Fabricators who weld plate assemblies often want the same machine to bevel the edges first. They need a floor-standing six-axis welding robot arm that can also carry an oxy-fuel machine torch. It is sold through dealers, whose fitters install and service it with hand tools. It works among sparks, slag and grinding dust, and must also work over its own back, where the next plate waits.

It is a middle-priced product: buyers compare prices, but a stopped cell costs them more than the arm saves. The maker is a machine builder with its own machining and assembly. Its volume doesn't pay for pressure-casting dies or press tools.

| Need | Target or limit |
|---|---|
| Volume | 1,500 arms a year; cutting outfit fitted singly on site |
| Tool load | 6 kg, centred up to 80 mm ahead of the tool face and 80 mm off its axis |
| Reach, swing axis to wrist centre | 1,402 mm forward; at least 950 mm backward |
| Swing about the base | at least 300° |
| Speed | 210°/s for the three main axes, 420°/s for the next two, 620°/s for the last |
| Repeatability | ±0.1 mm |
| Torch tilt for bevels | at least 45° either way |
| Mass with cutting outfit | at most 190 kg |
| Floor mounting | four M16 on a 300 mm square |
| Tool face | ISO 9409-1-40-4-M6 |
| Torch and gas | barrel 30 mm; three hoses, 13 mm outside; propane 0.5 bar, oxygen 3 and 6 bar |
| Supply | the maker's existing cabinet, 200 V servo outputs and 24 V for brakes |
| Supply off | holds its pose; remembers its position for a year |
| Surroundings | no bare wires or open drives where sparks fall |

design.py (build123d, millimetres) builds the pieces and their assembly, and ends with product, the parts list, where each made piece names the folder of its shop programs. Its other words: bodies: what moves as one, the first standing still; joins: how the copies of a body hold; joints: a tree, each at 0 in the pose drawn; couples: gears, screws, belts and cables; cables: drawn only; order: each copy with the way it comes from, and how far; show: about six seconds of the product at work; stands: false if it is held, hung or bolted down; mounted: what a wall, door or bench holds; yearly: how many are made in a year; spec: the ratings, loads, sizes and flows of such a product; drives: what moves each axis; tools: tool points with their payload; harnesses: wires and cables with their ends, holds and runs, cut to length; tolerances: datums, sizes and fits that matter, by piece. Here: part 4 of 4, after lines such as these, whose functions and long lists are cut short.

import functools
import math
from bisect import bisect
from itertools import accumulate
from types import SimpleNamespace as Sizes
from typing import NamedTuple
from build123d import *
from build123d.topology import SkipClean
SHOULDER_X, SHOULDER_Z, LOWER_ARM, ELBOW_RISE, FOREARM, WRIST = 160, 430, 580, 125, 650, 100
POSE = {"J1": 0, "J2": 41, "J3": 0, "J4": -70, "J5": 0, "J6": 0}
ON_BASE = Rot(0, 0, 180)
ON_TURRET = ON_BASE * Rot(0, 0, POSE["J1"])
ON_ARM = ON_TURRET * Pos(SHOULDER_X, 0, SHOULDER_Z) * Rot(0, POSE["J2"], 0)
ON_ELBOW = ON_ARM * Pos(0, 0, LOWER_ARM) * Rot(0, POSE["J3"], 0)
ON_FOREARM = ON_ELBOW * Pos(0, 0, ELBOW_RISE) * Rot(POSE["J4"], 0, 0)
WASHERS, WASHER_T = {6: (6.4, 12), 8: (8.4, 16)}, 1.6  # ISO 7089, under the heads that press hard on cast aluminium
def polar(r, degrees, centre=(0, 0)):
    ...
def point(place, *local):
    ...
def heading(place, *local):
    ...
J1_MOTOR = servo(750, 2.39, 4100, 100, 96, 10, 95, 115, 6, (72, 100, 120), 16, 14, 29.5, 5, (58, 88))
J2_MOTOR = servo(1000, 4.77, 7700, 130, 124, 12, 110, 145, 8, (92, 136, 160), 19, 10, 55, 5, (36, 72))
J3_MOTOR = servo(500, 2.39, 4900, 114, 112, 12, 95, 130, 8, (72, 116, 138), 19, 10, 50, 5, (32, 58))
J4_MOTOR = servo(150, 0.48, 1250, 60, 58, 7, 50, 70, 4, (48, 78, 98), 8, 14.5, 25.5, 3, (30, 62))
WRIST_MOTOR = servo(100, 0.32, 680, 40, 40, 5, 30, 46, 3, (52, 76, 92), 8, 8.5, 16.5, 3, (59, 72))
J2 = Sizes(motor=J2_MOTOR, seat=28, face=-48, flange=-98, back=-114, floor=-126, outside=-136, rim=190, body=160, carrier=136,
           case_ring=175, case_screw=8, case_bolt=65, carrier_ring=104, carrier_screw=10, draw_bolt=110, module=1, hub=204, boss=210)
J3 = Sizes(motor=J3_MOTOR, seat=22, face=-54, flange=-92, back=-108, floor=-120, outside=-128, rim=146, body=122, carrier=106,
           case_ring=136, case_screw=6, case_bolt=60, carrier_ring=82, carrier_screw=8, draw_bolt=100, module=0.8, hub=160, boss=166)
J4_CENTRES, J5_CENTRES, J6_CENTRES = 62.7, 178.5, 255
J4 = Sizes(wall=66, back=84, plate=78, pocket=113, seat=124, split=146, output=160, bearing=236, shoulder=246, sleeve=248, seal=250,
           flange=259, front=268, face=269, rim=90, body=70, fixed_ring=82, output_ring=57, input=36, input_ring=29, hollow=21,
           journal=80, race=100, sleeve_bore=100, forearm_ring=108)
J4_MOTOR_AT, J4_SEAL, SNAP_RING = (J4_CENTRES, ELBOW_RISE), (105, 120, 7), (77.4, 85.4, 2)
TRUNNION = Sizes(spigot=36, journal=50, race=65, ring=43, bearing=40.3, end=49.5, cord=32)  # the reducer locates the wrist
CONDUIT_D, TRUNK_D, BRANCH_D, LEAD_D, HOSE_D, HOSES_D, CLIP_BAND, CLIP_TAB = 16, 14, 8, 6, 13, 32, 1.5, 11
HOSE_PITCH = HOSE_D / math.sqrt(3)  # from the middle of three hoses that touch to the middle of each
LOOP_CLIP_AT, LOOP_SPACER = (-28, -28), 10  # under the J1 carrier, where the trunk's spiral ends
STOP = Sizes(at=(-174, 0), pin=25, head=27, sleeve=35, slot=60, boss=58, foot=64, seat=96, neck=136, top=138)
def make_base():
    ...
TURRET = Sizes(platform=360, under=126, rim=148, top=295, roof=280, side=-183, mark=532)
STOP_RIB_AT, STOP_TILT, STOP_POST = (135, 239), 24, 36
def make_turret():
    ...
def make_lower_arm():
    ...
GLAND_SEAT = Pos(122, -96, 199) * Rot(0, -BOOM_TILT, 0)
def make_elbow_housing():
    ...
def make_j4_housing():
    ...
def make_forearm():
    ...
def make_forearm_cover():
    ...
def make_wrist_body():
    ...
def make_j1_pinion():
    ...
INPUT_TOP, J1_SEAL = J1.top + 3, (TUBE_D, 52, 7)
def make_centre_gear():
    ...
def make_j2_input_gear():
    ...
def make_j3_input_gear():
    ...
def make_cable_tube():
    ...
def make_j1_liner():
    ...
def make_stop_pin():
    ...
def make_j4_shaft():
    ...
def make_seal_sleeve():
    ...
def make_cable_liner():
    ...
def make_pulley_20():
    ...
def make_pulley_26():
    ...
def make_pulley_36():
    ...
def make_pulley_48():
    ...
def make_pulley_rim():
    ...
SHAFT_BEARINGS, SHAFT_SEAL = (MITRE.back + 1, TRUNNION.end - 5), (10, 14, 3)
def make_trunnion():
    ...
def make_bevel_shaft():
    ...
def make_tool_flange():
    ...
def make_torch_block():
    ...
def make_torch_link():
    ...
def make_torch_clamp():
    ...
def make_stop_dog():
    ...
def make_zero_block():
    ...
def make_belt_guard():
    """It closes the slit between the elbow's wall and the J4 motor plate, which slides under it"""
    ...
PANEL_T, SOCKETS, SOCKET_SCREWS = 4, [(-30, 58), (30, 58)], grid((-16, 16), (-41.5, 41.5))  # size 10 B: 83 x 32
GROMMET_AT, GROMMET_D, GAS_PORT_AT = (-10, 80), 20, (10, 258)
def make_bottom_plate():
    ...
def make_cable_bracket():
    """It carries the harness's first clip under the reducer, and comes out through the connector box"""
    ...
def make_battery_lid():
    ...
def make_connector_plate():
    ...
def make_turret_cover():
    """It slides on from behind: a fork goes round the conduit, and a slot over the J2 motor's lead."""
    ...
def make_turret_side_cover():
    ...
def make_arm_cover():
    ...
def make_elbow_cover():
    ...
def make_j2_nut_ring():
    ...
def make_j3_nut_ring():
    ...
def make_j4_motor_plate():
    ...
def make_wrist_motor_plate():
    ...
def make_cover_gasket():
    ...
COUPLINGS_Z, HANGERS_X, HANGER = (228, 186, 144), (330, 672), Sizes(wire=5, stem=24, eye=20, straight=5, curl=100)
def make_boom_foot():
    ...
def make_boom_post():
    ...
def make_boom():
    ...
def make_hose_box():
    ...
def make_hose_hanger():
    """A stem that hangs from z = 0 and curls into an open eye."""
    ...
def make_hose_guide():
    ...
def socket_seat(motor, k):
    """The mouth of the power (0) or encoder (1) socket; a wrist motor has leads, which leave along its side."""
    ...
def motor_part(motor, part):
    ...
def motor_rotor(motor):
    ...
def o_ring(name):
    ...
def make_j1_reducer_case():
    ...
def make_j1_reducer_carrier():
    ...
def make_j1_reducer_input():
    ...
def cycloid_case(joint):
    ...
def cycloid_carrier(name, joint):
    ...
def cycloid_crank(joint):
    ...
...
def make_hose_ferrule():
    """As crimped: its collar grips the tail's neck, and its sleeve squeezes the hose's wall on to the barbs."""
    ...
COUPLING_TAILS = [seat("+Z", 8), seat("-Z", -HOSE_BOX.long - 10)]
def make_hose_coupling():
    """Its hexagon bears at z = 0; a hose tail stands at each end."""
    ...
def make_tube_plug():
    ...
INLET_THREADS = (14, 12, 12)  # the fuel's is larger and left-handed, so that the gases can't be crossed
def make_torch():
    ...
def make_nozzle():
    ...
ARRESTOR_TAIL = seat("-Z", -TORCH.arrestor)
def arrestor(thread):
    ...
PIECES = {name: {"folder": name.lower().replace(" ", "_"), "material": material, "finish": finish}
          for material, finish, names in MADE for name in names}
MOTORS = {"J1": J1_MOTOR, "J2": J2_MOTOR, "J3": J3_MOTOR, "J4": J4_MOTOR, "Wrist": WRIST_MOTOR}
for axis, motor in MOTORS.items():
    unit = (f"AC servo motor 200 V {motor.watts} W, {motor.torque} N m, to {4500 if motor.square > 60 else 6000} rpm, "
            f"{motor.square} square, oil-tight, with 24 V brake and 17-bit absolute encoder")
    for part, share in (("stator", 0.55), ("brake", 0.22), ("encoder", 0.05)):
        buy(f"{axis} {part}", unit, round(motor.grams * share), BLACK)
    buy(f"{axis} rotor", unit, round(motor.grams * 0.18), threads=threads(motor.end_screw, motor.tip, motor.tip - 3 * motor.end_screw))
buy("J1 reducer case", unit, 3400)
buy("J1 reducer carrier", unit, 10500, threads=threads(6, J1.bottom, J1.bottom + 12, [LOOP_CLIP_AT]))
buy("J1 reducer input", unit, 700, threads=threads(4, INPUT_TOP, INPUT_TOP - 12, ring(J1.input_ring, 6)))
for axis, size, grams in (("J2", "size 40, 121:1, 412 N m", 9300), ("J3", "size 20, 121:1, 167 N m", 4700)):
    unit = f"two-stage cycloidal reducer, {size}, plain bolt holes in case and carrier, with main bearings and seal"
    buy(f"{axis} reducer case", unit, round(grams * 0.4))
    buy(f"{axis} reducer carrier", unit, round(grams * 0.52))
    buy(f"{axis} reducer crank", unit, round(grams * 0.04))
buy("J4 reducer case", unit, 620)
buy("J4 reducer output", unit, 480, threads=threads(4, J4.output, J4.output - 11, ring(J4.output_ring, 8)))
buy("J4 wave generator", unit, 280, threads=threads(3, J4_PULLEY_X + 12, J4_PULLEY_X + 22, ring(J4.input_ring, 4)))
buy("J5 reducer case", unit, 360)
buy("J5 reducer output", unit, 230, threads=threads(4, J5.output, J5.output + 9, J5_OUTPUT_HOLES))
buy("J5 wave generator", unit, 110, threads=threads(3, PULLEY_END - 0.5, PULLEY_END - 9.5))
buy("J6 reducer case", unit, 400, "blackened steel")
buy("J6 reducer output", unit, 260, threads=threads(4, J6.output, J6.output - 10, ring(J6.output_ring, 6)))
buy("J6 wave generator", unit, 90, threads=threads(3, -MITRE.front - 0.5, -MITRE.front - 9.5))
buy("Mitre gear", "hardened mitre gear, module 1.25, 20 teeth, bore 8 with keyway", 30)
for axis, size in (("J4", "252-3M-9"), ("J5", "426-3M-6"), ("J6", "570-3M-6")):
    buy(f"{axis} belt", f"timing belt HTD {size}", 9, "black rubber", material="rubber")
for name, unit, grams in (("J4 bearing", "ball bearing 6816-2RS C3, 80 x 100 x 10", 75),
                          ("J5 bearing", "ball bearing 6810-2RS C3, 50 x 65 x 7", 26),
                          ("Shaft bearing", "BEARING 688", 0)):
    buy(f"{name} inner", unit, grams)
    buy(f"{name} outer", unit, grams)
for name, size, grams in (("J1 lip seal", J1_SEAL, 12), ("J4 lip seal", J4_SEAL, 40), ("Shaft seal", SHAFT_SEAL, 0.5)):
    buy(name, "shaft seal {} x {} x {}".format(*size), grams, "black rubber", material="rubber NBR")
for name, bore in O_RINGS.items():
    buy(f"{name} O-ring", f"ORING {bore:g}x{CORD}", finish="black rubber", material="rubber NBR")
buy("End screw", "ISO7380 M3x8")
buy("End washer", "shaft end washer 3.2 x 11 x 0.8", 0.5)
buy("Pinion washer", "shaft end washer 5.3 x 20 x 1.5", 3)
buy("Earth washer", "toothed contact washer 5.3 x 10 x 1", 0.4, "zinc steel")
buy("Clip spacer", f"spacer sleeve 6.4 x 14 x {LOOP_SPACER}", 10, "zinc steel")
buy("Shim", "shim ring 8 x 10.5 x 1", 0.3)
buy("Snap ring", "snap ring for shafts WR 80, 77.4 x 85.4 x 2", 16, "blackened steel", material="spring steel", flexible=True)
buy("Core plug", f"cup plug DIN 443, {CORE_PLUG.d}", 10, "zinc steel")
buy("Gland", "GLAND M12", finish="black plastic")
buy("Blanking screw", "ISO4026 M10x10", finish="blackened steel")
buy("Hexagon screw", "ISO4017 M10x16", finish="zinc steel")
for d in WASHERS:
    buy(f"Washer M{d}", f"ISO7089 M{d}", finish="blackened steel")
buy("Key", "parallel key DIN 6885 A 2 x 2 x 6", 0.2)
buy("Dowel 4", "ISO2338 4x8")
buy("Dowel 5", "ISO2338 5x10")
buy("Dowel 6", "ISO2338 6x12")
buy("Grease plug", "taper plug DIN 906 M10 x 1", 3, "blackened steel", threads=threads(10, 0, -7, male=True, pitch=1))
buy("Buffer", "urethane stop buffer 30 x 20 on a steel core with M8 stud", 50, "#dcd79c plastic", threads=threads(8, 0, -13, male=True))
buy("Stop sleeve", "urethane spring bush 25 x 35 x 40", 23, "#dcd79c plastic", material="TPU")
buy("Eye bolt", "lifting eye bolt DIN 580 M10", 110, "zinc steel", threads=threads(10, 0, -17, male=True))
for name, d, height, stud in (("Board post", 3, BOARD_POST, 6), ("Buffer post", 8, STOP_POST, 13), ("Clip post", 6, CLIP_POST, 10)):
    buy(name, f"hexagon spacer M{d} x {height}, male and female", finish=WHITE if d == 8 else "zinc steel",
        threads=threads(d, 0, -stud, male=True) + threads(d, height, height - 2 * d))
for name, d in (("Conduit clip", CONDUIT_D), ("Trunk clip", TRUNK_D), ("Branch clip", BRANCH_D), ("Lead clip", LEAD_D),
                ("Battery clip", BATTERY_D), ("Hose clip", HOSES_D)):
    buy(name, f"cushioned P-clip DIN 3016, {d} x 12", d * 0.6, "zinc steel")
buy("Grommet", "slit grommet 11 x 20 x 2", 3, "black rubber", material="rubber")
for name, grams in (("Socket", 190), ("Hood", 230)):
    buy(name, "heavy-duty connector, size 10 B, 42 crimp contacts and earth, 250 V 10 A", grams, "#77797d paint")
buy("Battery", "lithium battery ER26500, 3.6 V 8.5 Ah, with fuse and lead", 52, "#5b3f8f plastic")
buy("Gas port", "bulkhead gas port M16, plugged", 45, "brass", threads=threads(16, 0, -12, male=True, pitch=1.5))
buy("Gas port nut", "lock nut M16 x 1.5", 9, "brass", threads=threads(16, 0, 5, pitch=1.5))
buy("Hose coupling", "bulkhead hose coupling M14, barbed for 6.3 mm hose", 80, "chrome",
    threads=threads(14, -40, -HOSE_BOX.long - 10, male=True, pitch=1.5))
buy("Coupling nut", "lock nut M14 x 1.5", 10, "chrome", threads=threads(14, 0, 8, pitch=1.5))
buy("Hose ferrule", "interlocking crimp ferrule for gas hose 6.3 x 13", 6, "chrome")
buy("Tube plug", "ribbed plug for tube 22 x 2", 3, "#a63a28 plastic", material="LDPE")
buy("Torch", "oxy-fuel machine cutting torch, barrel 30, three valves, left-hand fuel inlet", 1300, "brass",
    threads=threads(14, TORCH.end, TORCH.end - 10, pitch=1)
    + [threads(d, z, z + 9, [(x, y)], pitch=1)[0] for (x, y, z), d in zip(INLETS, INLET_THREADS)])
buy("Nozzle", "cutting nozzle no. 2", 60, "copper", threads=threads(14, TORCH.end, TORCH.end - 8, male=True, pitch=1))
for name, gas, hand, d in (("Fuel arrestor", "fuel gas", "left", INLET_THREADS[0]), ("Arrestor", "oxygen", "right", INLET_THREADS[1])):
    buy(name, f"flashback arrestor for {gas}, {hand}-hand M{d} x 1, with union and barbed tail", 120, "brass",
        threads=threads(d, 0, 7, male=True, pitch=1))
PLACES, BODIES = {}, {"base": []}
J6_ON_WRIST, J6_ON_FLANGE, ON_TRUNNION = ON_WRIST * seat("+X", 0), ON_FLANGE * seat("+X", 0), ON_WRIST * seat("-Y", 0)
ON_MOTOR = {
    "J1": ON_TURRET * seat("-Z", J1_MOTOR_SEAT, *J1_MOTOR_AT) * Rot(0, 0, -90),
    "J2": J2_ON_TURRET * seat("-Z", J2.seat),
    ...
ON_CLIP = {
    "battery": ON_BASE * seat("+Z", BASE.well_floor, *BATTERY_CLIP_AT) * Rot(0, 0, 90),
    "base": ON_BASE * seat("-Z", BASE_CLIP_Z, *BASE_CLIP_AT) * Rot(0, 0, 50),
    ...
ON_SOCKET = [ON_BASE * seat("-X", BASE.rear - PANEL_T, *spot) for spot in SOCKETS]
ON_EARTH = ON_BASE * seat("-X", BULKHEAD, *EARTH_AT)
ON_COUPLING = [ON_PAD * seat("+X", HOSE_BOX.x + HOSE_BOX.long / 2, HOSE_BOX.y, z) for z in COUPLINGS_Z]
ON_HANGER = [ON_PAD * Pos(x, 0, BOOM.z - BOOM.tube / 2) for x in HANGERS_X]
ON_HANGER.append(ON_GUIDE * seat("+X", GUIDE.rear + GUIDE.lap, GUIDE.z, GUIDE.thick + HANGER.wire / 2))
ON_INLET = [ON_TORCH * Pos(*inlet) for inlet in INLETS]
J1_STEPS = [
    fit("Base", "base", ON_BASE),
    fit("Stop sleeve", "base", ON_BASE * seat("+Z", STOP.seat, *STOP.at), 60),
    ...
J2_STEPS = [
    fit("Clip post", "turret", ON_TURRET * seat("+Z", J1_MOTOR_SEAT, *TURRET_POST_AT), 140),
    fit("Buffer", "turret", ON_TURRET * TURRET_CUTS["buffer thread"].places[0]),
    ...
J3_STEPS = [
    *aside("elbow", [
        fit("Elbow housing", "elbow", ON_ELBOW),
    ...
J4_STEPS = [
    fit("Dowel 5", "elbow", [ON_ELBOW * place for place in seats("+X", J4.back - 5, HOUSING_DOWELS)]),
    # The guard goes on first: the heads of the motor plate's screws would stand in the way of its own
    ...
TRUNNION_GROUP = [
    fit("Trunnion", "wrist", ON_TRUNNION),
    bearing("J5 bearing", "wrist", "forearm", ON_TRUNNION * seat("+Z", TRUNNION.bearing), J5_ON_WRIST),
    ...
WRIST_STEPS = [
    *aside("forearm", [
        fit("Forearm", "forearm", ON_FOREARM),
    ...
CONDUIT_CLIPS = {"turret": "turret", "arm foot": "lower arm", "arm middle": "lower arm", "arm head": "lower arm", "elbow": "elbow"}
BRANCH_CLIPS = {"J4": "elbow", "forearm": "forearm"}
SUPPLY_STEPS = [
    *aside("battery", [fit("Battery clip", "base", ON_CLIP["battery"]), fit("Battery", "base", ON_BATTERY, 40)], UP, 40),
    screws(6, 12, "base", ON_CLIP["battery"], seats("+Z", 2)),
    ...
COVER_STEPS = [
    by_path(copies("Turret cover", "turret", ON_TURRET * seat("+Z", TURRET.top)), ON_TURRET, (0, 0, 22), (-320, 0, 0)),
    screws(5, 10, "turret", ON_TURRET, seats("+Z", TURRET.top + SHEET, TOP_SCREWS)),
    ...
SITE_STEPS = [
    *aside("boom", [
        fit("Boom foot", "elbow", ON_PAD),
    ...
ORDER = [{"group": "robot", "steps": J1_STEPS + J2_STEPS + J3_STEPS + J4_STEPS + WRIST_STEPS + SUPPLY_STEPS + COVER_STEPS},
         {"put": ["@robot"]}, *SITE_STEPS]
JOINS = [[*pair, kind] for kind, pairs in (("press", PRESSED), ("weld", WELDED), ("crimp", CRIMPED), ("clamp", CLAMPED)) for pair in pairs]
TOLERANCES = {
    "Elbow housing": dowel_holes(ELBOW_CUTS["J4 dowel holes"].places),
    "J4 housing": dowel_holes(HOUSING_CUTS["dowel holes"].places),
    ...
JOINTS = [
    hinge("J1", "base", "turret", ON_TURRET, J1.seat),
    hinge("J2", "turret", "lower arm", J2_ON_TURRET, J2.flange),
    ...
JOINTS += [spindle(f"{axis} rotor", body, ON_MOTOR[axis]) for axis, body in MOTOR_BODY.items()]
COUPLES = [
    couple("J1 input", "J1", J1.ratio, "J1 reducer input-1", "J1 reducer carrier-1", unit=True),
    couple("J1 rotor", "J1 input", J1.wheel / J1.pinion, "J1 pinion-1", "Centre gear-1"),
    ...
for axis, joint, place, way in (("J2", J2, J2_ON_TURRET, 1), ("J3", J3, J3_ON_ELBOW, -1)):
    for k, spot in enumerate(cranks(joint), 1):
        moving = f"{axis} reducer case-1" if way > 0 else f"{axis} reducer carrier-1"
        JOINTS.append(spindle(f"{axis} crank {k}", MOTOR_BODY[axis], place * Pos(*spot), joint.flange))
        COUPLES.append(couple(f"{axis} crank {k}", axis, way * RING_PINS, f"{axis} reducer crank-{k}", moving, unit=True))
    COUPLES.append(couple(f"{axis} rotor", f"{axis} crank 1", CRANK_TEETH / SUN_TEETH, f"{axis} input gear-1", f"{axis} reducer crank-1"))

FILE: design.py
def motor_copy(axis, part):
    return {"J5": f"Wrist {part}-1", "J6": f"Wrist {part}-2"}.get(axis, f"{axis} {part}-1")


# Rated and peak N m: the motor's torque through the gearing, or the reducer's rating where that is less. Then degrees a second.
RATINGS = {"J1": (225, 670, 210), "J2": (412, 1029, 210), "J3": (167, 412, 210), "J4": (22, 66, 420), "J5": (14, 39, 420),
           "J6": (10, 23, 620)}
DRIVES = [{"joint": axis, "by": [motor_copy(axis, "stator"), motor_copy(axis, "rotor")], "rated": rated, "peak": peak, "speed": speed,
           "brake": True, **({"with": "J5"} if axis == "J6" else {})} for axis, (rated, peak, speed) in RATINGS.items()]

# ---------------------------------------------------------------- Gas hoses: fuel, preheat oxygen, cutting oxygen
# TRAVEL is that of the bare arm. This torch's arrestors reach back beside the wrist and meet the forearm from 69 degrees of J5 on, so the
# tool's own limits in the controller keep J5 within 60 degrees either way, and bar winding J4 and J6 the same way.
FRAMES = {"base": ON_BASE, "turret": ON_TURRET, "lower arm": ON_ARM, "elbow": ON_ELBOW, "forearm": ON_FOREARM}
HOSE_COLOURS = ("#c8324e rubber", "#22a878 rubber", "#22a878 rubber")


def station(body, *spot, way=None):
    return [body, point(FRAMES[body], *spot), way and heading(FRAMES[body], *way)]


def through_hanger(body, place, *way):
    return [body, point(place, 0, HANGER.eye, -HANGER.stem - HANGER.eye), heading(place, *way)]


def led(stations):
    """Stations (body, point, direction or None); a missing direction follows the neighbours."""
    through = []
    for k, (body, here, way) in enumerate(stations):
        before, after = Vector(stations[max(k - 1, 0)][1]), Vector(stations[min(k + 1, len(stations) - 1)][1])
        through.append([body, here, way or list(((after - Vector(here)).normalized() + (Vector(here) - before).normalized()).normalized()
                                                if 0 < k < len(stations) - 1 else (after - before).normalized())])
    return through


def bundled(stations, turn):
    """Body and place of the three hoses' middle at each station; they start turned by so much, and don't twist on the way."""
    places, across = [], Vector(0, 0, 1)
    for body, here, way in led(stations):
        across -= Vector(way) * across.dot(Vector(way))
        places.append((body, Plane(here, x_dir=across, z_dir=way).location * Rot(0, 0, turn)))
    return places


SUPPLY = bundled([
    station("base", -560, -330, 14), station("base", -470, -600, 14), station("base", -230, -700, 14), station("base", -70, -570, 14),
    station("base", -120, -380, 16, way=(-0.3, 1, 0)), station("turret", -122, -236, 104),
    ["turret", point(ON_CLIP["hoses"], *clip_centre(HOSES_D)), heading(ON_CLIP["hoses"], 0, 1, 0)],
    station("turret", -2, -250, 292), station("turret", -56, -400, 312), station("turret", -140, -500, 380),
    station("turret", -130, -440, 480), station("lower arm", -236, -280, 50), station("lower arm", -246, -246, 240),
    through_hanger("lower arm", ON_HANGER[2], 8, -1, -1), station("lower arm", -282, -176, 592), station("elbow", -274, -88, 244),
], 30)
DROP = bundled([
    station("elbow", 157, -110, 403, way=(1, -0.7, -0.1)), station("elbow", 282, -185, 402), station("elbow", 418, -150, 454),
    station("elbow", 506, -52, 506), through_hanger("elbow", ON_HANGER[1], 5, -1, -1),
    station("elbow", 650, -92, 490, way=(0, -1, -0.7)), station("elbow", 630, -166, 404), station("elbow", 595, -215, 296),
    station("elbow", 559, -170, 232, way=(-0.3, 1, -0.5)),
], 270)
ON_TIE = [SUPPLY[-2], DROP[0], DROP[2], DROP[7]]


def hose_pair(k):
    """One gas line: from the floor to its coupling on the boom, and from there to the torch."""
    def beside(places):
        return [[body, point(place, *polar(HOSE_PITCH, 120 * k), 0), heading(place)] for body, place in places]

    def on_tail(body, place, way):
        return [body, point(place, 0, 0, TAIL.collar), heading(place, 0, 0, way)]

    def ahead(body, place, way):
        return [body, point(place, 0, 0, TAIL.long + 4), heading(place, 0, 0, way)]

    front, rear = (ON_COUPLING[k] * tail for tail in COUPLING_TAILS)
    torch = ON_INLET[k] * ARRESTOR_TAIL
    supply = [*beside(SUPPLY), station("elbow", *((-206, -58, 378), (-218, -54, 346), (-222, -64, 312))[k]), ahead("elbow", rear, -1),
              on_tail("elbow", rear, -1)]
    fork = station("forearm", *((564, -87, 30), (555, -118, -11), (576, -120, -36))[k])
    drop = [on_tail("elbow", front, 1), ahead("elbow", front, 1), *beside(DROP), fork, ahead("flange", torch, -1),
            on_tail("flange", torch, -1)]
    return [{"d": HOSE_D, "finish": HOSE_COLOURS[k], "through": led(stations)} for stations in (supply, drop)]


def hose_tie(body, place):
    """A white band round the three hoses."""
    turns = [(k + 1) // 2 * 120 + (50, -50)[k % 2] for k in range(7)]
    spots = [polar(HOSE_D / 2 + 1, turn, polar(HOSE_PITCH, 120 * round(turn / 120))) for turn in turns]
    through = [[body, point(place, *spot, 0), heading(place, *polar(1, turn + 90), 0)] for spot, turn in zip(spots, turns)]
    return {"d": 3, "finish": "white plastic", "through": through}


def spare_lead():
    """The lead for a wire feeder, which a gas torch doesn't need: it hangs coiled in the second hose tie, and isn't wired"""
    stations = [point(GLAND_SEAT, 0, 0, z) for z in (0, GLAND_H + 4)] + [(118, -98, 276), (108, -102, 342)]
    for k in range(13):
        x, z = polar(30 + 4 * (k // 4 == 1), 120 - 90 * k, (157, 359))
        stations.append((x, -104 - 1.2 * k, z))
    return {"d": 4.5, "finish": "black rubber", "through": led([("elbow", point(ON_ELBOW, *spot), None) for spot in stations])}


# ---------------------------------------------------------------- Harness
# The cabinet feeds two sockets in the base, and holds the fuses of all rails. Its stop button cuts the drives and drops the brakes.
#   Motors:   200 V three-phase, one servo amplifier each; J1 4.4 A, J2 5.7 A, J3 3.2 A, J4 1.3 A, J5 and J6 0.9 A; power socket.
#   Brakes:   24 V from the brake relay, 0.8 A at most each; power socket.
#   Earth:    one splice joins the leading earth contacts of both sockets, a screw in the base and a wire from each motor.
#   Encoders: 5 V, 0.1 A and one RS-485 pair each, in a screen that runs from the encoder to a pin of its own; signal socket.
#   Backup:   3.6 V, 0.1 mA each, from the cell in the base through the battery board.
# The wrist's harness parts from the main one at four plugs in the elbow's box, a motor's and an encoder's for each axis. Outside the
# gasketed forearm all of these plugs are sealed, IP67, and all wires lie in a sleeve, a conduit or a casting.
PHASES = {"J1": (18, 4.4), "J2": (18, 5.7), "J3": (20, 3.2), "J4": (24, 1.3), "J5": (24, 0.9), "J6": (24, 0.9)}  # AWG, amps
SEALED, SMALL = ("M17 6", "M12 8"), ("JST PA 6", "JST GH 7")
PLUG_EXITS = {"J2": 2 * [heading(ON_TURRET, 0, 0, -1)], "J3": 2 * [heading(ON_ELBOW)],
              "J4": [heading(ON_ELBOW, -1, 0.9, 0), heading(ON_ELBOW, -1, 0, 0)]}
MAIN, WRIST_LOOM = ({"name": name, "after": "Battery board-1", "ends": {}, "wires": [], "cables": []}
                    for name in ("Main harness", "Wrist harness"))

for k, (name, place) in enumerate(zip(("power", "signal"), ON_SOCKET), 1):
    MAIN["ends"][name] = {"on": "Connector plate-1", "drawn": f"Socket-{k}", "by": "heavy-duty 42", "amps": 10, "keyed": "coding pins",
                          "at": point(place, 0, 0, -PANEL_T - 6), "out": heading(place, 0, 0, -1), "fitted_in_place": True}
MAIN["ends"].update({
    "backup": {"board": "Battery board-1", "ref": "J3", "fitted_in_place": True},
    "earth": {"on": "Base-1", "by": "ring M5", "at": point(ON_EARTH), "out": [0, 0, -1], "row": heading(ON_EARTH),
              "after": "Earth washer-1"},
    "earths": {"by": "splice", "at": point(ON_BASE, -232, -24, 44), "along": heading(ON_BASE, 0, 0, 1)},
})
MAIN["wires"] += [["PE", pin, "earths.1", "1.5 mm2 green-yellow", 0] for pin in ("power.PE", "signal.PE", "earth.1")]
INLINE = {f"{axis} {line}": (plug, x, y, z) for axis, z in (("J5", 172), ("J6", 147))
          for line, plug, x, y in (("power", SEALED[0], 74, -97), ("signal", SEALED[1], 76, -119))}
for end, (plug, *spot) in INLINE.items():
    for loom, other, way in ((MAIN, WRIST_LOOM, 1), (WRIST_LOOM, MAIN, -1)):
        loom["ends"][end] = {"body": "elbow", "by": plug, "at": point(ON_ELBOW, *spot), "out": heading(ON_ELBOW, way, 0, 0),
                             "row": heading(ON_ELBOW, 0, 1, 0), "mates": f"{other['name']}.{end}", "keyed": "by coding and label"}


def pins(end, count, block=0):
    return [f"{end}.{count * block + pin}" for pin in range(1, count + 1)]


def wire_axis(loom, axis, starts, ends):
    """Thirteen pins at each side: three phases, earth and brake; the encoder's cable with its screen; the backup."""
    (gauge, amps), pairs = PHASES[axis], list(zip(starts, ends))
    singles = [(f"{axis}_U", gauge, "red", amps), (f"{axis}_V", gauge, "white", amps), (f"{axis}_W", gauge, "black", amps),
               ("PE", gauge, "green-yellow", 0), (f"{axis}_BRAKE+", 24, "yellow", 0.8), (f"{axis}_BRAKE-", 24, "blue", 0.8),
               ("VBAT", 26, "orange", 0.001), ("GND", 26, "grey", 0.001)]
    loom["wires"] += [[net, *pair, f"AWG{size} PTFE {colour}", current]
                      for (net, size, colour, current), pair in zip(singles, pairs[:6] + pairs[11:])]
    cores = [("5V", "red", 0.1), ("0V", "black", 0.1), ("SD+", "blue", 0.02), ("SD-", "violet", 0.02), ("SCREEN", "screen", 0)]
    source, sink = (pin.split(".")[0] for pin in pairs[6])
    wired = [[f"{axis}_{net}", *(pin.split(".")[1] for pin in pair), *core] for (net, *core), pair in zip(cores, pairs[6:])]
    loom["cables"].append({"kind": "4x0.14 screened robot cable", "d": 3.2, "from": source, "to": sink, "cores": wired})


for n, axis in enumerate(PHASES):
    loom, power = MAIN if axis in MOTORS else WRIST_LOOM, pins("power", 5, n)
    for k, (end, part) in enumerate((("motor", "stator" if axis in MOTORS else "brake"), ("encoder", "brake"))):
        mouth = ON_MOTOR[axis] * socket_seat(MOTORS.get(axis, WRIST_MOTOR), k)
        way = PLUG_EXITS[axis][k] if axis in PLUG_EXITS else None
        lie = {"exit": way, "row": list(Vector(way).cross(Vector(heading(mouth))))} if way else {"row": heading(mouth, 0, 1, 0)}
        loom["ends"][f"{axis} {end}"] = {"on": motor_copy(axis, part), "by": (SEALED if loom is MAIN else SMALL)[k], "at": point(mouth),
                                         "out": heading(mouth), "keyed": "by length and label", **lie}
    starts = [*power[:3], "earths.1", *power[3:], *pins("signal", 5, n), *pins("backup", 2, n)]
    if loom is WRIST_LOOM:
        inline = pins(f"{axis} power", 6) + pins(f"{axis} signal", 7)
        wire_axis(MAIN, axis, starts, inline)
        starts = inline
    wire_axis(loom, axis, starts, pins(f"{axis} motor", 6) + pins(f"{axis} encoder", 7))


def held(name, copy, d):
    return {"by": copy, "after": copy, "at": point(ON_CLIP[name], *clip_centre(d)), "along": heading(ON_CLIP[name], 0, 1, 0)}


def breakout(body, spot, way):
    return {"body": body, "at": point(FRAMES[body], *spot), "along": heading(FRAMES[body], *way)}


def via(frame, *spots):
    return [point(frame, *spot) for spot in spots]


def covered(kind, *stations):
    return {"via": list(stations), "cover": kind}


MAIN["holds"] = {
    "base": held("base", "Trunk clip-1", TRUNK_D),
    "post": held("post", "Trunk clip-2", TRUNK_D),
    "loop": held("loop", "Trunk clip-3", TRUNK_D),
    **{name: held(name, f"Conduit clip-{k}", CONDUIT_D) for k, name in enumerate(CONDUIT_CLIPS, 1)},
    "J4 lead": held("J4 lead", "Lead clip-1", LEAD_D),
    "base fork": breakout("base", (-172, 0, 31), (1, 0, 0)),
    "J2 fork": breakout("turret", (0, 80, 334), (1, 0, 1)),
    "box fork": breakout("elbow", (67.5, -147.5, 142), (0.45, 0, 1)),
    "elbow fork": breakout("elbow", (-8, -62, 164), (-0.4, 1, 0)),
    "J3 fork": breakout("elbow", (-78, 62, 118), (-0.2, 0.3, -1)),
    "J4 fork": breakout("elbow", (-59, 35, 227), (0, 1, 0.6)),
}
CONDUIT = "conduit 12"
J1_LOOP = [(*polar(86 - 2 * k, 180 - 45 * k), z) for k, z in enumerate((28, 20, *[16] * 6, 18, 24, 31, 37, 41, 43), 1)]
MAIN["runs"] = [
    # These loops let the connector plate come 80 mm off the base and swing aside.
    *[covered("sleeve", end, 200, *via(ON_BASE, (-232, 38 * side, 84), (-198, 56 * side, 70), (-214, 48 * side, 34), (-206, 14 * side, 26)),
              "base fork") for end, side in (("power", -1), ("signal", 1))],
    ["base fork", 85, *via(ON_BASE, (-200, -4, 30), (-226, -18, 26)), "earths", 40, "earth"],
    ["backup", 190, *via(ON_BASE, (-243, -9, 146), (-250, 3, 128), (-247, 3, 98), (-215, 0, 44)), "base fork"],
    covered("braid", "base fork", 64, "base"),
    # The trunk lies greased in a spiral of nearly two turns, which J1 winds and unwinds like a clock spring.
    # From the clip on the carrier it turns with the turret, and rises through the liner without twist.
    covered("braid", "base", 830, *via(ON_BASE, *J1_LOOP), "loop"),
    covered("braid", "loop", 362, *via(ON_TURRET, (-52, -10, 40), (-27, 6, 42), (-3, 0, 66), (0, 0, 180), (0, -6, 232), (-3, -40, 258)),
            "post"),
    covered("sleeve", "post", 160, *via(ON_TURRET, (-16, -128, 252), (-54, -148, 238)), "J1 motor"),
    covered("sleeve", "post", 145, *via(ON_TURRET, (-16, -122, 262), (-54, -136, 260)), "J1 encoder"),
    covered("sleeve", "post", 460, *via(ON_TURRET, (6, -118, 244), (44, -120, 216), (80, -76, 214), (72, 0, 228), (30, 68, 232),
                                      (-6, 80, 262), (*GROMMET_AT, TURRET.top)), "J2 fork"),
    covered("sleeve", "J2 fork", 125, *via(ON_TURRET, (44, 68, 352)), "J2 motor"),
    covered("sleeve", "J2 fork", 130, *via(ON_TURRET, (46, 96, 358)), "J2 encoder"),
    covered("braid", "post", 195, *via(ON_TURRET, (-8, -118, 250), (-12, -140, 220), (8, -148, 198), (34, -148, 214)), "turret"),
    covered(CONDUIT, "turret", 396, "arm foot", 121, "arm middle", 121, "arm head", 296, "elbow"),
    covered("braid", "elbow", 30, "box fork"),
    *[covered("sleeve", "box fork", length, *via(ON_ELBOW, (90, -154, (z + 160) / 2), (126, y - 36, z)), end)
      for (end, (_, x, y, z)), length in zip(INLINE.items(), (125, 130, 120, 130))],
    covered("braid", "box fork", 155, *via(ON_ELBOW, (58, -148, 170), (20, -138, 174), (-6, -104, 170)), "elbow fork"),
    covered("sleeve", "elbow fork", 170, *via(ON_ELBOW, (-40, 0, 158), (-66, 44, 150)), "J3 fork"),
    covered("sleeve", "J3 fork", 115, "J3 motor"),
    covered("sleeve", "J3 fork", 120, "J3 encoder"),
    covered("sleeve", "elbow fork", 130, *via(ON_ELBOW, (-38, -16, 164), (-58, 14, 170)), "J4 lead", 33, "J4 fork"),
    covered("sleeve", "J4 fork", 175, *via(ON_ELBOW, (-46, 90, 222), (-10, 106, 200)), "J4 motor"),
    covered("sleeve", "J4 fork", 120, *via(ON_ELBOW, (-60, 66, 216)), "J4 encoder"),
]
WRIST_LOOM["holds"] = {"wrist fork": breakout("elbow", (-2, -80, 151), (-0.3, 1, -0.1)),
                       **{name: held(name, f"Branch clip-{k}", BRANCH_D) for k, name in enumerate(BRANCH_CLIPS, 1)}}
WRIST_LOOM["runs"] = [
    *[covered("sleeve", end, length, "wrist fork") for end, length in zip(INLINE, (40, 65, 34, 62))],
    covered("sleeve", "wrist fork", 145, *via(ON_ELBOW, (-16, -60, 146), (-44, -48, 138), (-66, -22, 128)), "J4"),
    # A loose sleeve of silicone on glass braid keeps sparks and fingers off the wires, which are greased and twist inside it.
    covered("sleeve", "J4", 364, "forearm"),
    ["forearm", 70, "J6 motor"],
    ["forearm", 76, "J6 encoder"],
    *[["forearm", 150, *via(ON_FOREARM, (372, y, 26), (420, y, 27)), f"J5 {end}"] for end, y in (("motor", 0), ("encoder", -12))],
]
BATTERY_LEAD = {
    "name": "Battery lead", "after": "Battery board-1", "runs": [["cell", 80, "board"]],
    "ends": {"cell": {"on": "Battery-1", "by": "lead", "at": point(ON_BASE, -218, 36, 134.5), "out": heading(ON_BASE, 0, -1, 0)},
             "board": {"board": "Battery board-1", "ref": "J1"}},
    "wires": [["CELL1", "cell.1", "board.1", "AWG26 red", 0.001], ["GND", "cell.2", "board.2", "AWG26 black", 0.001]],
}

CUT_PATH = [((0, -20, -88, 0, 0, 0), 1), ((0, 0, 0, 0, 0, 0), 1.1), ((11.7, 3.5, -10.3, 35, 18, -30), 0.7),
            ((9.9, -11.6, 4.8, 70, 30, -65), 0.7), ((-13.1, -11.6, 5.7, 90, 30, -85), 1.2), ((-7, 3.8, -12.9, 60, 20, -55), 0.7),
            ((0, 0, 0, 0, 0, 0), 0.7)]


def placed(piece, shape):
    return [place * shape for place in PLACES[piece]]


if __name__ == "__main__":
    assembly = Compound(children=[
        *placed("Base", make_base()),  # Base
        *placed("Stop sleeve", washer(STOP.pin + 0.2, STOP.sleeve, STOP.neck - STOP.seat)),  # Stop sleeve
        *placed("Stop pin", make_stop_pin()),  # Stop pin
        *placed("Buffer", make_buffer()),  # Buffer
        *placed("J1 reducer case", make_j1_reducer_case()),  # J1 reducer case
        *placed("J1 reducer carrier", make_j1_reducer_carrier()),  # J1 reducer carrier
        *placed("J1 reducer input", make_j1_reducer_input()),  # J1 reducer input
        *placed("Centre gear", make_centre_gear()),  # Centre gear
        *placed("J1 lip seal", lip_seal(*J1_SEAL)),  # J1 lip seal
        *placed("J1 carrier O-ring", o_ring("J1 carrier")),  # J1 carrier O-ring
        *placed("Turret", make_turret()),  # Turret
        *placed("Cable tube", make_cable_tube()),  # Cable tube
        *placed("Stop dog", make_stop_dog()),  # Stop dog
        *placed("Core plug", make_core_plug()),  # Core plug
        *placed("J1 liner", make_j1_liner()),  # J1 liner
        *placed("Grease plug", socket_plug(10, 7, 5)),  # Grease plug
        *placed("Small motor O-ring", o_ring("Small motor")),  # Small motor O-ring
        *placed("J1 stator", motor_part(J1_MOTOR, "stator")),  # J1 stator
        *placed("J1 brake", motor_part(J1_MOTOR, "brake")),  # J1 brake
        *placed("J1 encoder", motor_part(J1_MOTOR, "encoder")),  # J1 encoder
        *placed("J1 rotor", motor_rotor(J1_MOTOR)),  # J1 rotor
        *placed("J1 pinion", make_j1_pinion()),  # J1 pinion
        *placed("Pinion washer", washer(5.3, 20, 1.5)),  # Pinion washer
        *placed("Cable bracket", make_cable_bracket()),  # Cable bracket
        *placed("Trunk clip", p_clip(TRUNK_D)),  # Trunk clip
        *placed("Clip spacer", washer(6.4, 14, LOOP_SPACER)),  # Clip spacer
        *placed("Earth washer", washer(5.3, 10, 1)),  # Earth washer
        *placed("Clip post", post(6, 10, CLIP_POST, 10)),  # Clip post
        *placed("Conduit clip", p_clip(CONDUIT_D)),  # Conduit clip
        *placed("Buffer post", post(8, 22, STOP_POST, 13)),  # Buffer post
        *placed("Dowel 4", dowel(4, 8)),  # Dowel 4
        *placed("Zero block", make_zero_block()),  # Zero block
        *placed("Blanking screw", socket_plug(10, 10, 5)),  # Blanking screw
        *placed("J2 reducer case", cycloid_case(J2)),  # J2 reducer case
        *placed("J2 reducer carrier", cycloid_carrier("J2", J2)),  # J2 reducer carrier
        *placed("J2 reducer crank", cycloid_crank(J2)),  # J2 reducer crank
        *placed("J2 carrier O-ring", o_ring("J2 carrier")),  # J2 carrier O-ring
        *placed("J2 case O-ring", o_ring("J2 case")),  # J2 case O-ring
        *placed("J2 nut ring", make_j2_nut_ring()),  # J2 nut ring
        *placed("Lower arm", make_lower_arm()),  # Lower arm
        *placed("Washer M8", washer(*WASHERS[8], WASHER_T)),  # Washer M8
        *placed("J2 stator", motor_part(J2_MOTOR, "stator")),  # J2 stator
        *placed("J2 brake", motor_part(J2_MOTOR, "brake")),  # J2 brake
        *placed("J2 encoder", motor_part(J2_MOTOR, "encoder")),  # J2 encoder
        *placed("J2 rotor", motor_rotor(J2_MOTOR)),  # J2 rotor
        *placed("J2 input gear", make_j2_input_gear()),  # J2 input gear
        *placed("Large motor O-ring", o_ring("Large motor")),  # Large motor O-ring
        *placed("Elbow housing", make_elbow_housing()),  # Elbow housing
        *placed("J3 reducer case", cycloid_case(J3)),  # J3 reducer case
        *placed("J3 reducer carrier", cycloid_carrier("J3", J3)),  # J3 reducer carrier
        *placed("J3 reducer crank", cycloid_crank(J3)),  # J3 reducer crank
        *placed("J3 carrier O-ring", o_ring("J3 carrier")),  # J3 carrier O-ring
        *placed("J3 case O-ring", o_ring("J3 case")),  # J3 case O-ring
        *placed("J3 nut ring", make_j3_nut_ring()),  # J3 nut ring
        *placed("Washer M6", washer(*WASHERS[6], WASHER_T)),  # Washer M6
        *placed("Branch clip", p_clip(BRANCH_D)),  # Branch clip
        *placed("Lead clip", p_clip(LEAD_D)),  # Lead clip
        *placed("J3 stator", motor_part(J3_MOTOR, "stator")),  # J3 stator
        *placed("J3 brake", motor_part(J3_MOTOR, "brake")),  # J3 brake
        *placed("J3 encoder", motor_part(J3_MOTOR, "encoder")),  # J3 encoder
        *placed("J3 rotor", motor_rotor(J3_MOTOR)),  # J3 rotor
        *placed("J3 input gear", make_j3_input_gear()),  # J3 input gear
        *placed("Dowel 5", dowel(5, 10)),  # Dowel 5
        *placed("J4 housing", make_j4_housing()),  # J4 housing
        *placed("J4 reducer case", make_j4_reducer_case()),  # J4 reducer case
        *placed("J4 reducer output", make_j4_reducer_output()),  # J4 reducer output
        *placed("J4 wave generator", make_j4_wave_generator()),  # J4 wave generator
        *placed("J4 bearing inner", bearing_ring(J4.journal, J4.race, 10, inner=True, balls=True)),  # J4 bearing inner
        *placed("J4 bearing outer", bearing_ring(J4.journal, J4.race, 10, inner=False, balls=True)),  # J4 bearing outer
        *placed("J4 lip seal", lip_seal(*J4_SEAL)),  # J4 lip seal
        *placed("J4 shaft", make_j4_shaft()),  # J4 shaft
        *placed("Seal sleeve", make_seal_sleeve()),  # Seal sleeve
        *placed("Snap ring", make_snap_ring()),  # Snap ring
        *placed("Cable liner", make_cable_liner()),  # Cable liner
        *placed("Pulley 48", make_pulley_48()),  # Pulley 48
        *placed("J4 belt", belt(48, 36, J4_CENTRES, 9)),  # J4 belt
        *placed("J4 stator", motor_part(J4_MOTOR, "stator")),  # J4 stator
        *placed("J4 brake", motor_part(J4_MOTOR, "brake")),  # J4 brake
        *placed("J4 encoder", motor_part(J4_MOTOR, "encoder")),  # J4 encoder
        *placed("J4 rotor", motor_rotor(J4_MOTOR)),  # J4 rotor
        *placed("J4 motor plate", make_j4_motor_plate()),  # J4 motor plate
        *placed("Belt guard", make_belt_guard()),  # Belt guard
        *placed("Pulley 36", make_pulley_36()),  # Pulley 36
        *placed("End washer", washer(3.2, 11, 0.8)),  # End washer
        *placed("End screw", make_end_screw()),  # End screw
        *placed("Trunnion", make_trunnion()),  # Trunnion
        *placed("J5 bearing inner", bearing_ring(TRUNNION.journal, TRUNNION.race, 7, inner=True, balls=True)),  # J5 bearing inner
        *placed("J5 bearing outer", bearing_ring(TRUNNION.journal, TRUNNION.race, 7, inner=False, balls=True)),  # J5 bearing outer
        *placed("Shaft bearing inner", bearing_ring(8, 16, 5, inner=True)),  # Shaft bearing inner
        *placed("Shaft bearing outer", bearing_ring(8, 16, 5, inner=False)),  # Shaft bearing outer
        *placed("Bevel shaft", make_bevel_shaft()),  # Bevel shaft
        *placed("Shaft seal", lip_seal(*SHAFT_SEAL)),  # Shaft seal
        *placed("Trunnion O-ring", o_ring("Trunnion")),  # Trunnion O-ring
        *placed("Shim", washer(8, 10.5, 1)),  # Shim
        *placed("Key", make_key()),  # Key
        *placed("Mitre gear", make_mitre_gear()),  # Mitre gear
        *placed("Pulley 20", make_pulley_20()),  # Pulley 20
        *placed("Forearm", make_forearm()),  # Forearm
        *placed("Wrist body", make_wrist_body()),  # Wrist body
        *placed("J5 reducer case", make_j5_reducer_case()),  # J5 reducer case
        *placed("J5 reducer output", make_j5_reducer_output()),  # J5 reducer output
        *placed("J5 wave generator", make_j5_wave_generator()),  # J5 wave generator
        *placed("J5 output O-ring", o_ring("J5 output")),  # J5 output O-ring
        *placed("J6 reducer case", make_j6_reducer_case()),  # J6 reducer case
        *placed("J6 reducer output", make_j6_reducer_output()),  # J6 reducer output
        *placed("J6 wave generator", make_j6_wave_generator()),  # J6 wave generator
        *placed("J6 case O-ring", o_ring("J6 case")),  # J6 case O-ring
        *placed("Tool flange", make_tool_flange()),  # Tool flange
        *placed("Pulley 26", make_pulley_26()),  # Pulley 26
        *placed("Wrist stator", motor_part(WRIST_MOTOR, "stator")),  # Wrist stator
        *placed("Wrist brake", motor_part(WRIST_MOTOR, "brake")),  # Wrist brake
        *placed("Wrist encoder", motor_part(WRIST_MOTOR, "encoder")),  # Wrist encoder
        *placed("Wrist rotor", motor_rotor(WRIST_MOTOR)),  # Wrist rotor
        *placed("Wrist motor plate", make_wrist_motor_plate()),  # Wrist motor plate
        *placed("J5 belt", belt(26, 20, J5_CENTRES, 6)),  # J5 belt
        *placed("J6 belt", belt(20, 20, J6_CENTRES, 6)),  # J6 belt
        *placed("Pulley rim", make_pulley_rim()),  # Pulley rim
        *placed("Battery clip", p_clip(BATTERY_D)),  # Battery clip
        *placed("Battery", make_battery()),  # Battery
        *placed("Board post", post(3, 5, BOARD_POST, 6)),  # Board post
        *placed("Battery board", make_battery_board()),  # Battery board
        *placed("Connector plate", make_connector_plate()),  # Connector plate
        *placed("Socket", make_socket()),  # Socket
        *placed("Hood", make_hood()),  # Hood
        *placed("Turret cover", make_turret_cover()),  # Turret cover
        *placed("Grommet", make_grommet()),  # Grommet
        *placed("Hexagon screw", make_hexagon_screw()),  # Hexagon screw
        *placed("Eye bolt", make_eye_bolt()),  # Eye bolt
        *placed("Turret side cover", make_turret_side_cover()),  # Turret side cover
        *placed("Gas port", make_gas_port()),  # Gas port
        *placed("Gas port nut", nut(16, 22, 5)),  # Gas port nut
        *placed("Arm cover", make_arm_cover()),  # Arm cover
        *placed("Elbow cover", make_elbow_cover()),  # Elbow cover
        *placed("Cover gasket", make_cover_gasket()),  # Cover gasket

        *placed("Forearm cover", make_forearm_cover()),  # Forearm cover
        *placed("Battery lid", make_battery_lid()),  # Battery lid
        *placed("Bottom plate", make_bottom_plate()),  # Bottom plate
        *placed("Gland", make_gland()),  # Gland
        *placed("Boom foot", make_boom_foot()),  # Boom foot
        *placed("Boom post", make_boom_post()),  # Boom post
        *placed("Hose box", make_hose_box()),  # Hose box
        *placed("Boom", make_boom()),  # Boom
        *placed("Hose hanger", make_hose_hanger()),  # Hose hanger
        *placed("Tube plug", make_tube_plug()),  # Tube plug
        *placed("Hose coupling", make_hose_coupling()),  # Hose coupling
        *placed("Coupling nut", nut(14, 19, 8)),  # Coupling nut
        *placed("Hose ferrule", make_hose_ferrule()),  # Hose ferrule
        *placed("Hose clip", p_clip(HOSES_D)),  # Hose clip
        *placed("Hose guide", make_hose_guide()),  # Hose guide
        *placed("Dowel 6", dowel(6, 12)),  # Dowel 6
        *placed("Torch block", make_torch_block()),  # Torch block
        *placed("Torch link", make_torch_link()),  # Torch link
        *placed("Torch", make_torch()),  # Torch
        *placed("Fuel arrestor", arrestor(INLET_THREADS[0])),  # Fuel arrestor
        *placed("Arrestor", arrestor(INLET_THREADS[1])),  # Arrestor
        *placed("Nozzle", make_nozzle()),  # Nozzle
        *placed("Torch clamp", make_torch_clamp()),  # Torch clamp
        *placed("Screw M3x6", cap_screw(3, 6)),  # Screw M3x6
        *placed("Screw M3x8", cap_screw(3, 8)),  # Screw M3x8
        *placed("Screw M3x10", cap_screw(3, 10)),  # Screw M3x10
        *placed("Screw M3x20", cap_screw(3, 20)),  # Screw M3x20
        *placed("Screw M4x8", cap_screw(4, 8)),  # Screw M4x8
        *placed("Screw M4x10", cap_screw(4, 10)),  # Screw M4x10
        *placed("Screw M4x12", cap_screw(4, 12)),  # Screw M4x12
        *placed("Screw M4x14", cap_screw(4, 14)),  # Screw M4x14
        *placed("Screw M4x16", cap_screw(4, 16)),  # Screw M4x16
        *placed("Screw M4x18", cap_screw(4, 18)),  # Screw M4x18
        *placed("Screw M4x20", cap_screw(4, 20)),  # Screw M4x20
        *placed("Screw M4x25", cap_screw(4, 25)),  # Screw M4x25
        *placed("Screw M5x10", cap_screw(5, 10)),  # Screw M5x10
        *placed("Screw M5x12", cap_screw(5, 12)),  # Screw M5x12
        *placed("Screw M5x16", cap_screw(5, 16)),  # Screw M5x16
        *placed("Screw M5x20", cap_screw(5, 20)),  # Screw M5x20
        *placed("Screw M5x100", cap_screw(5, 100)),  # Screw M5x100
        *placed("Screw M5x110", cap_screw(5, 110)),  # Screw M5x110
        *placed("Screw M6x8", cap_screw(6, 8)),  # Screw M6x8
        *placed("Screw M6x10", cap_screw(6, 10)),  # Screw M6x10
        *placed("Screw M6x12", cap_screw(6, 12)),  # Screw M6x12
        *placed("Screw M6x20", cap_screw(6, 20)),  # Screw M6x20
        *placed("Screw M6x40", cap_screw(6, 40)),  # Screw M6x40
        *placed("Screw M6x45", cap_screw(6, 45)),  # Screw M6x45
        *placed("Screw M6x60", cap_screw(6, 60)),  # Screw M6x60
        *placed("Screw M8x16", cap_screw(8, 16)),  # Screw M8x16
        *placed("Screw M8x20", cap_screw(8, 20)),  # Screw M8x20
        *placed("Screw M8x25", cap_screw(8, 25)),  # Screw M8x25
        *placed("Screw M8x30", cap_screw(8, 30)),  # Screw M8x30
        *placed("Screw M8x65", cap_screw(8, 65)),  # Screw M8x65
        *placed("Screw M8x70", cap_screw(8, 70)),  # Screw M8x70
        *placed("Screw M10x20", cap_screw(10, 20)),  # Screw M10x20
        *placed("Screw M10x45", cap_screw(10, 45)),  # Screw M10x45
        *placed("Screw M10x80", cap_screw(10, 80)),  # Screw M10x80
    ])

product = {
    "name": "Six-axis welding robot with oxy-fuel cutting torch",
    "yearly": 1500,  # an estimate for the arm; boom and torch mount are made singly at the site
    "pieces": PIECES,
    "bodies": BODIES,
    "joins": JOINS,
    "tolerances": TOLERANCES,
    "joints": JOINTS,
    "couples": COUPLES,
    "drives": DRIVES,
    "tools": [{"on": "Tool flange-1", "at": point(J6_ON_FLANGE, 0, 0, WRIST), "payload_kg": 6}],
    "harnesses": [MAIN, WRIST_LOOM, BATTERY_LEAD],
    "cables": [hose for k in range(3) for hose in hose_pair(k)] + [hose_tie(*tie) for tie in ON_TIE] + [spare_lead()],
    "order": ORDER,
    "show": [{"move": dict(zip(POSE, angles)), "seconds": seconds} for angles, seconds in CUT_PATH],
    "stands": False,
    "mounted": ["Base-1"],
    "spec": {"grams": 166000, "mates": [["Base-1", "holes 300"], ["Tool flange-1", "PCD 40"]],
             "flows": [{"of": gas, "bar": bar, "in": point(place * COUPLING_TAILS[1], 0, 0, TAIL.long - 2),
                        "out": point(place * COUPLING_TAILS[0], 0, 0, TAIL.long - 2), "bore": 5}
                       for place, (gas, bar) in zip(ON_COUPLING, (("propane", 0.5), ("oxygen", 3), ("oxygen", 6)))]},
}
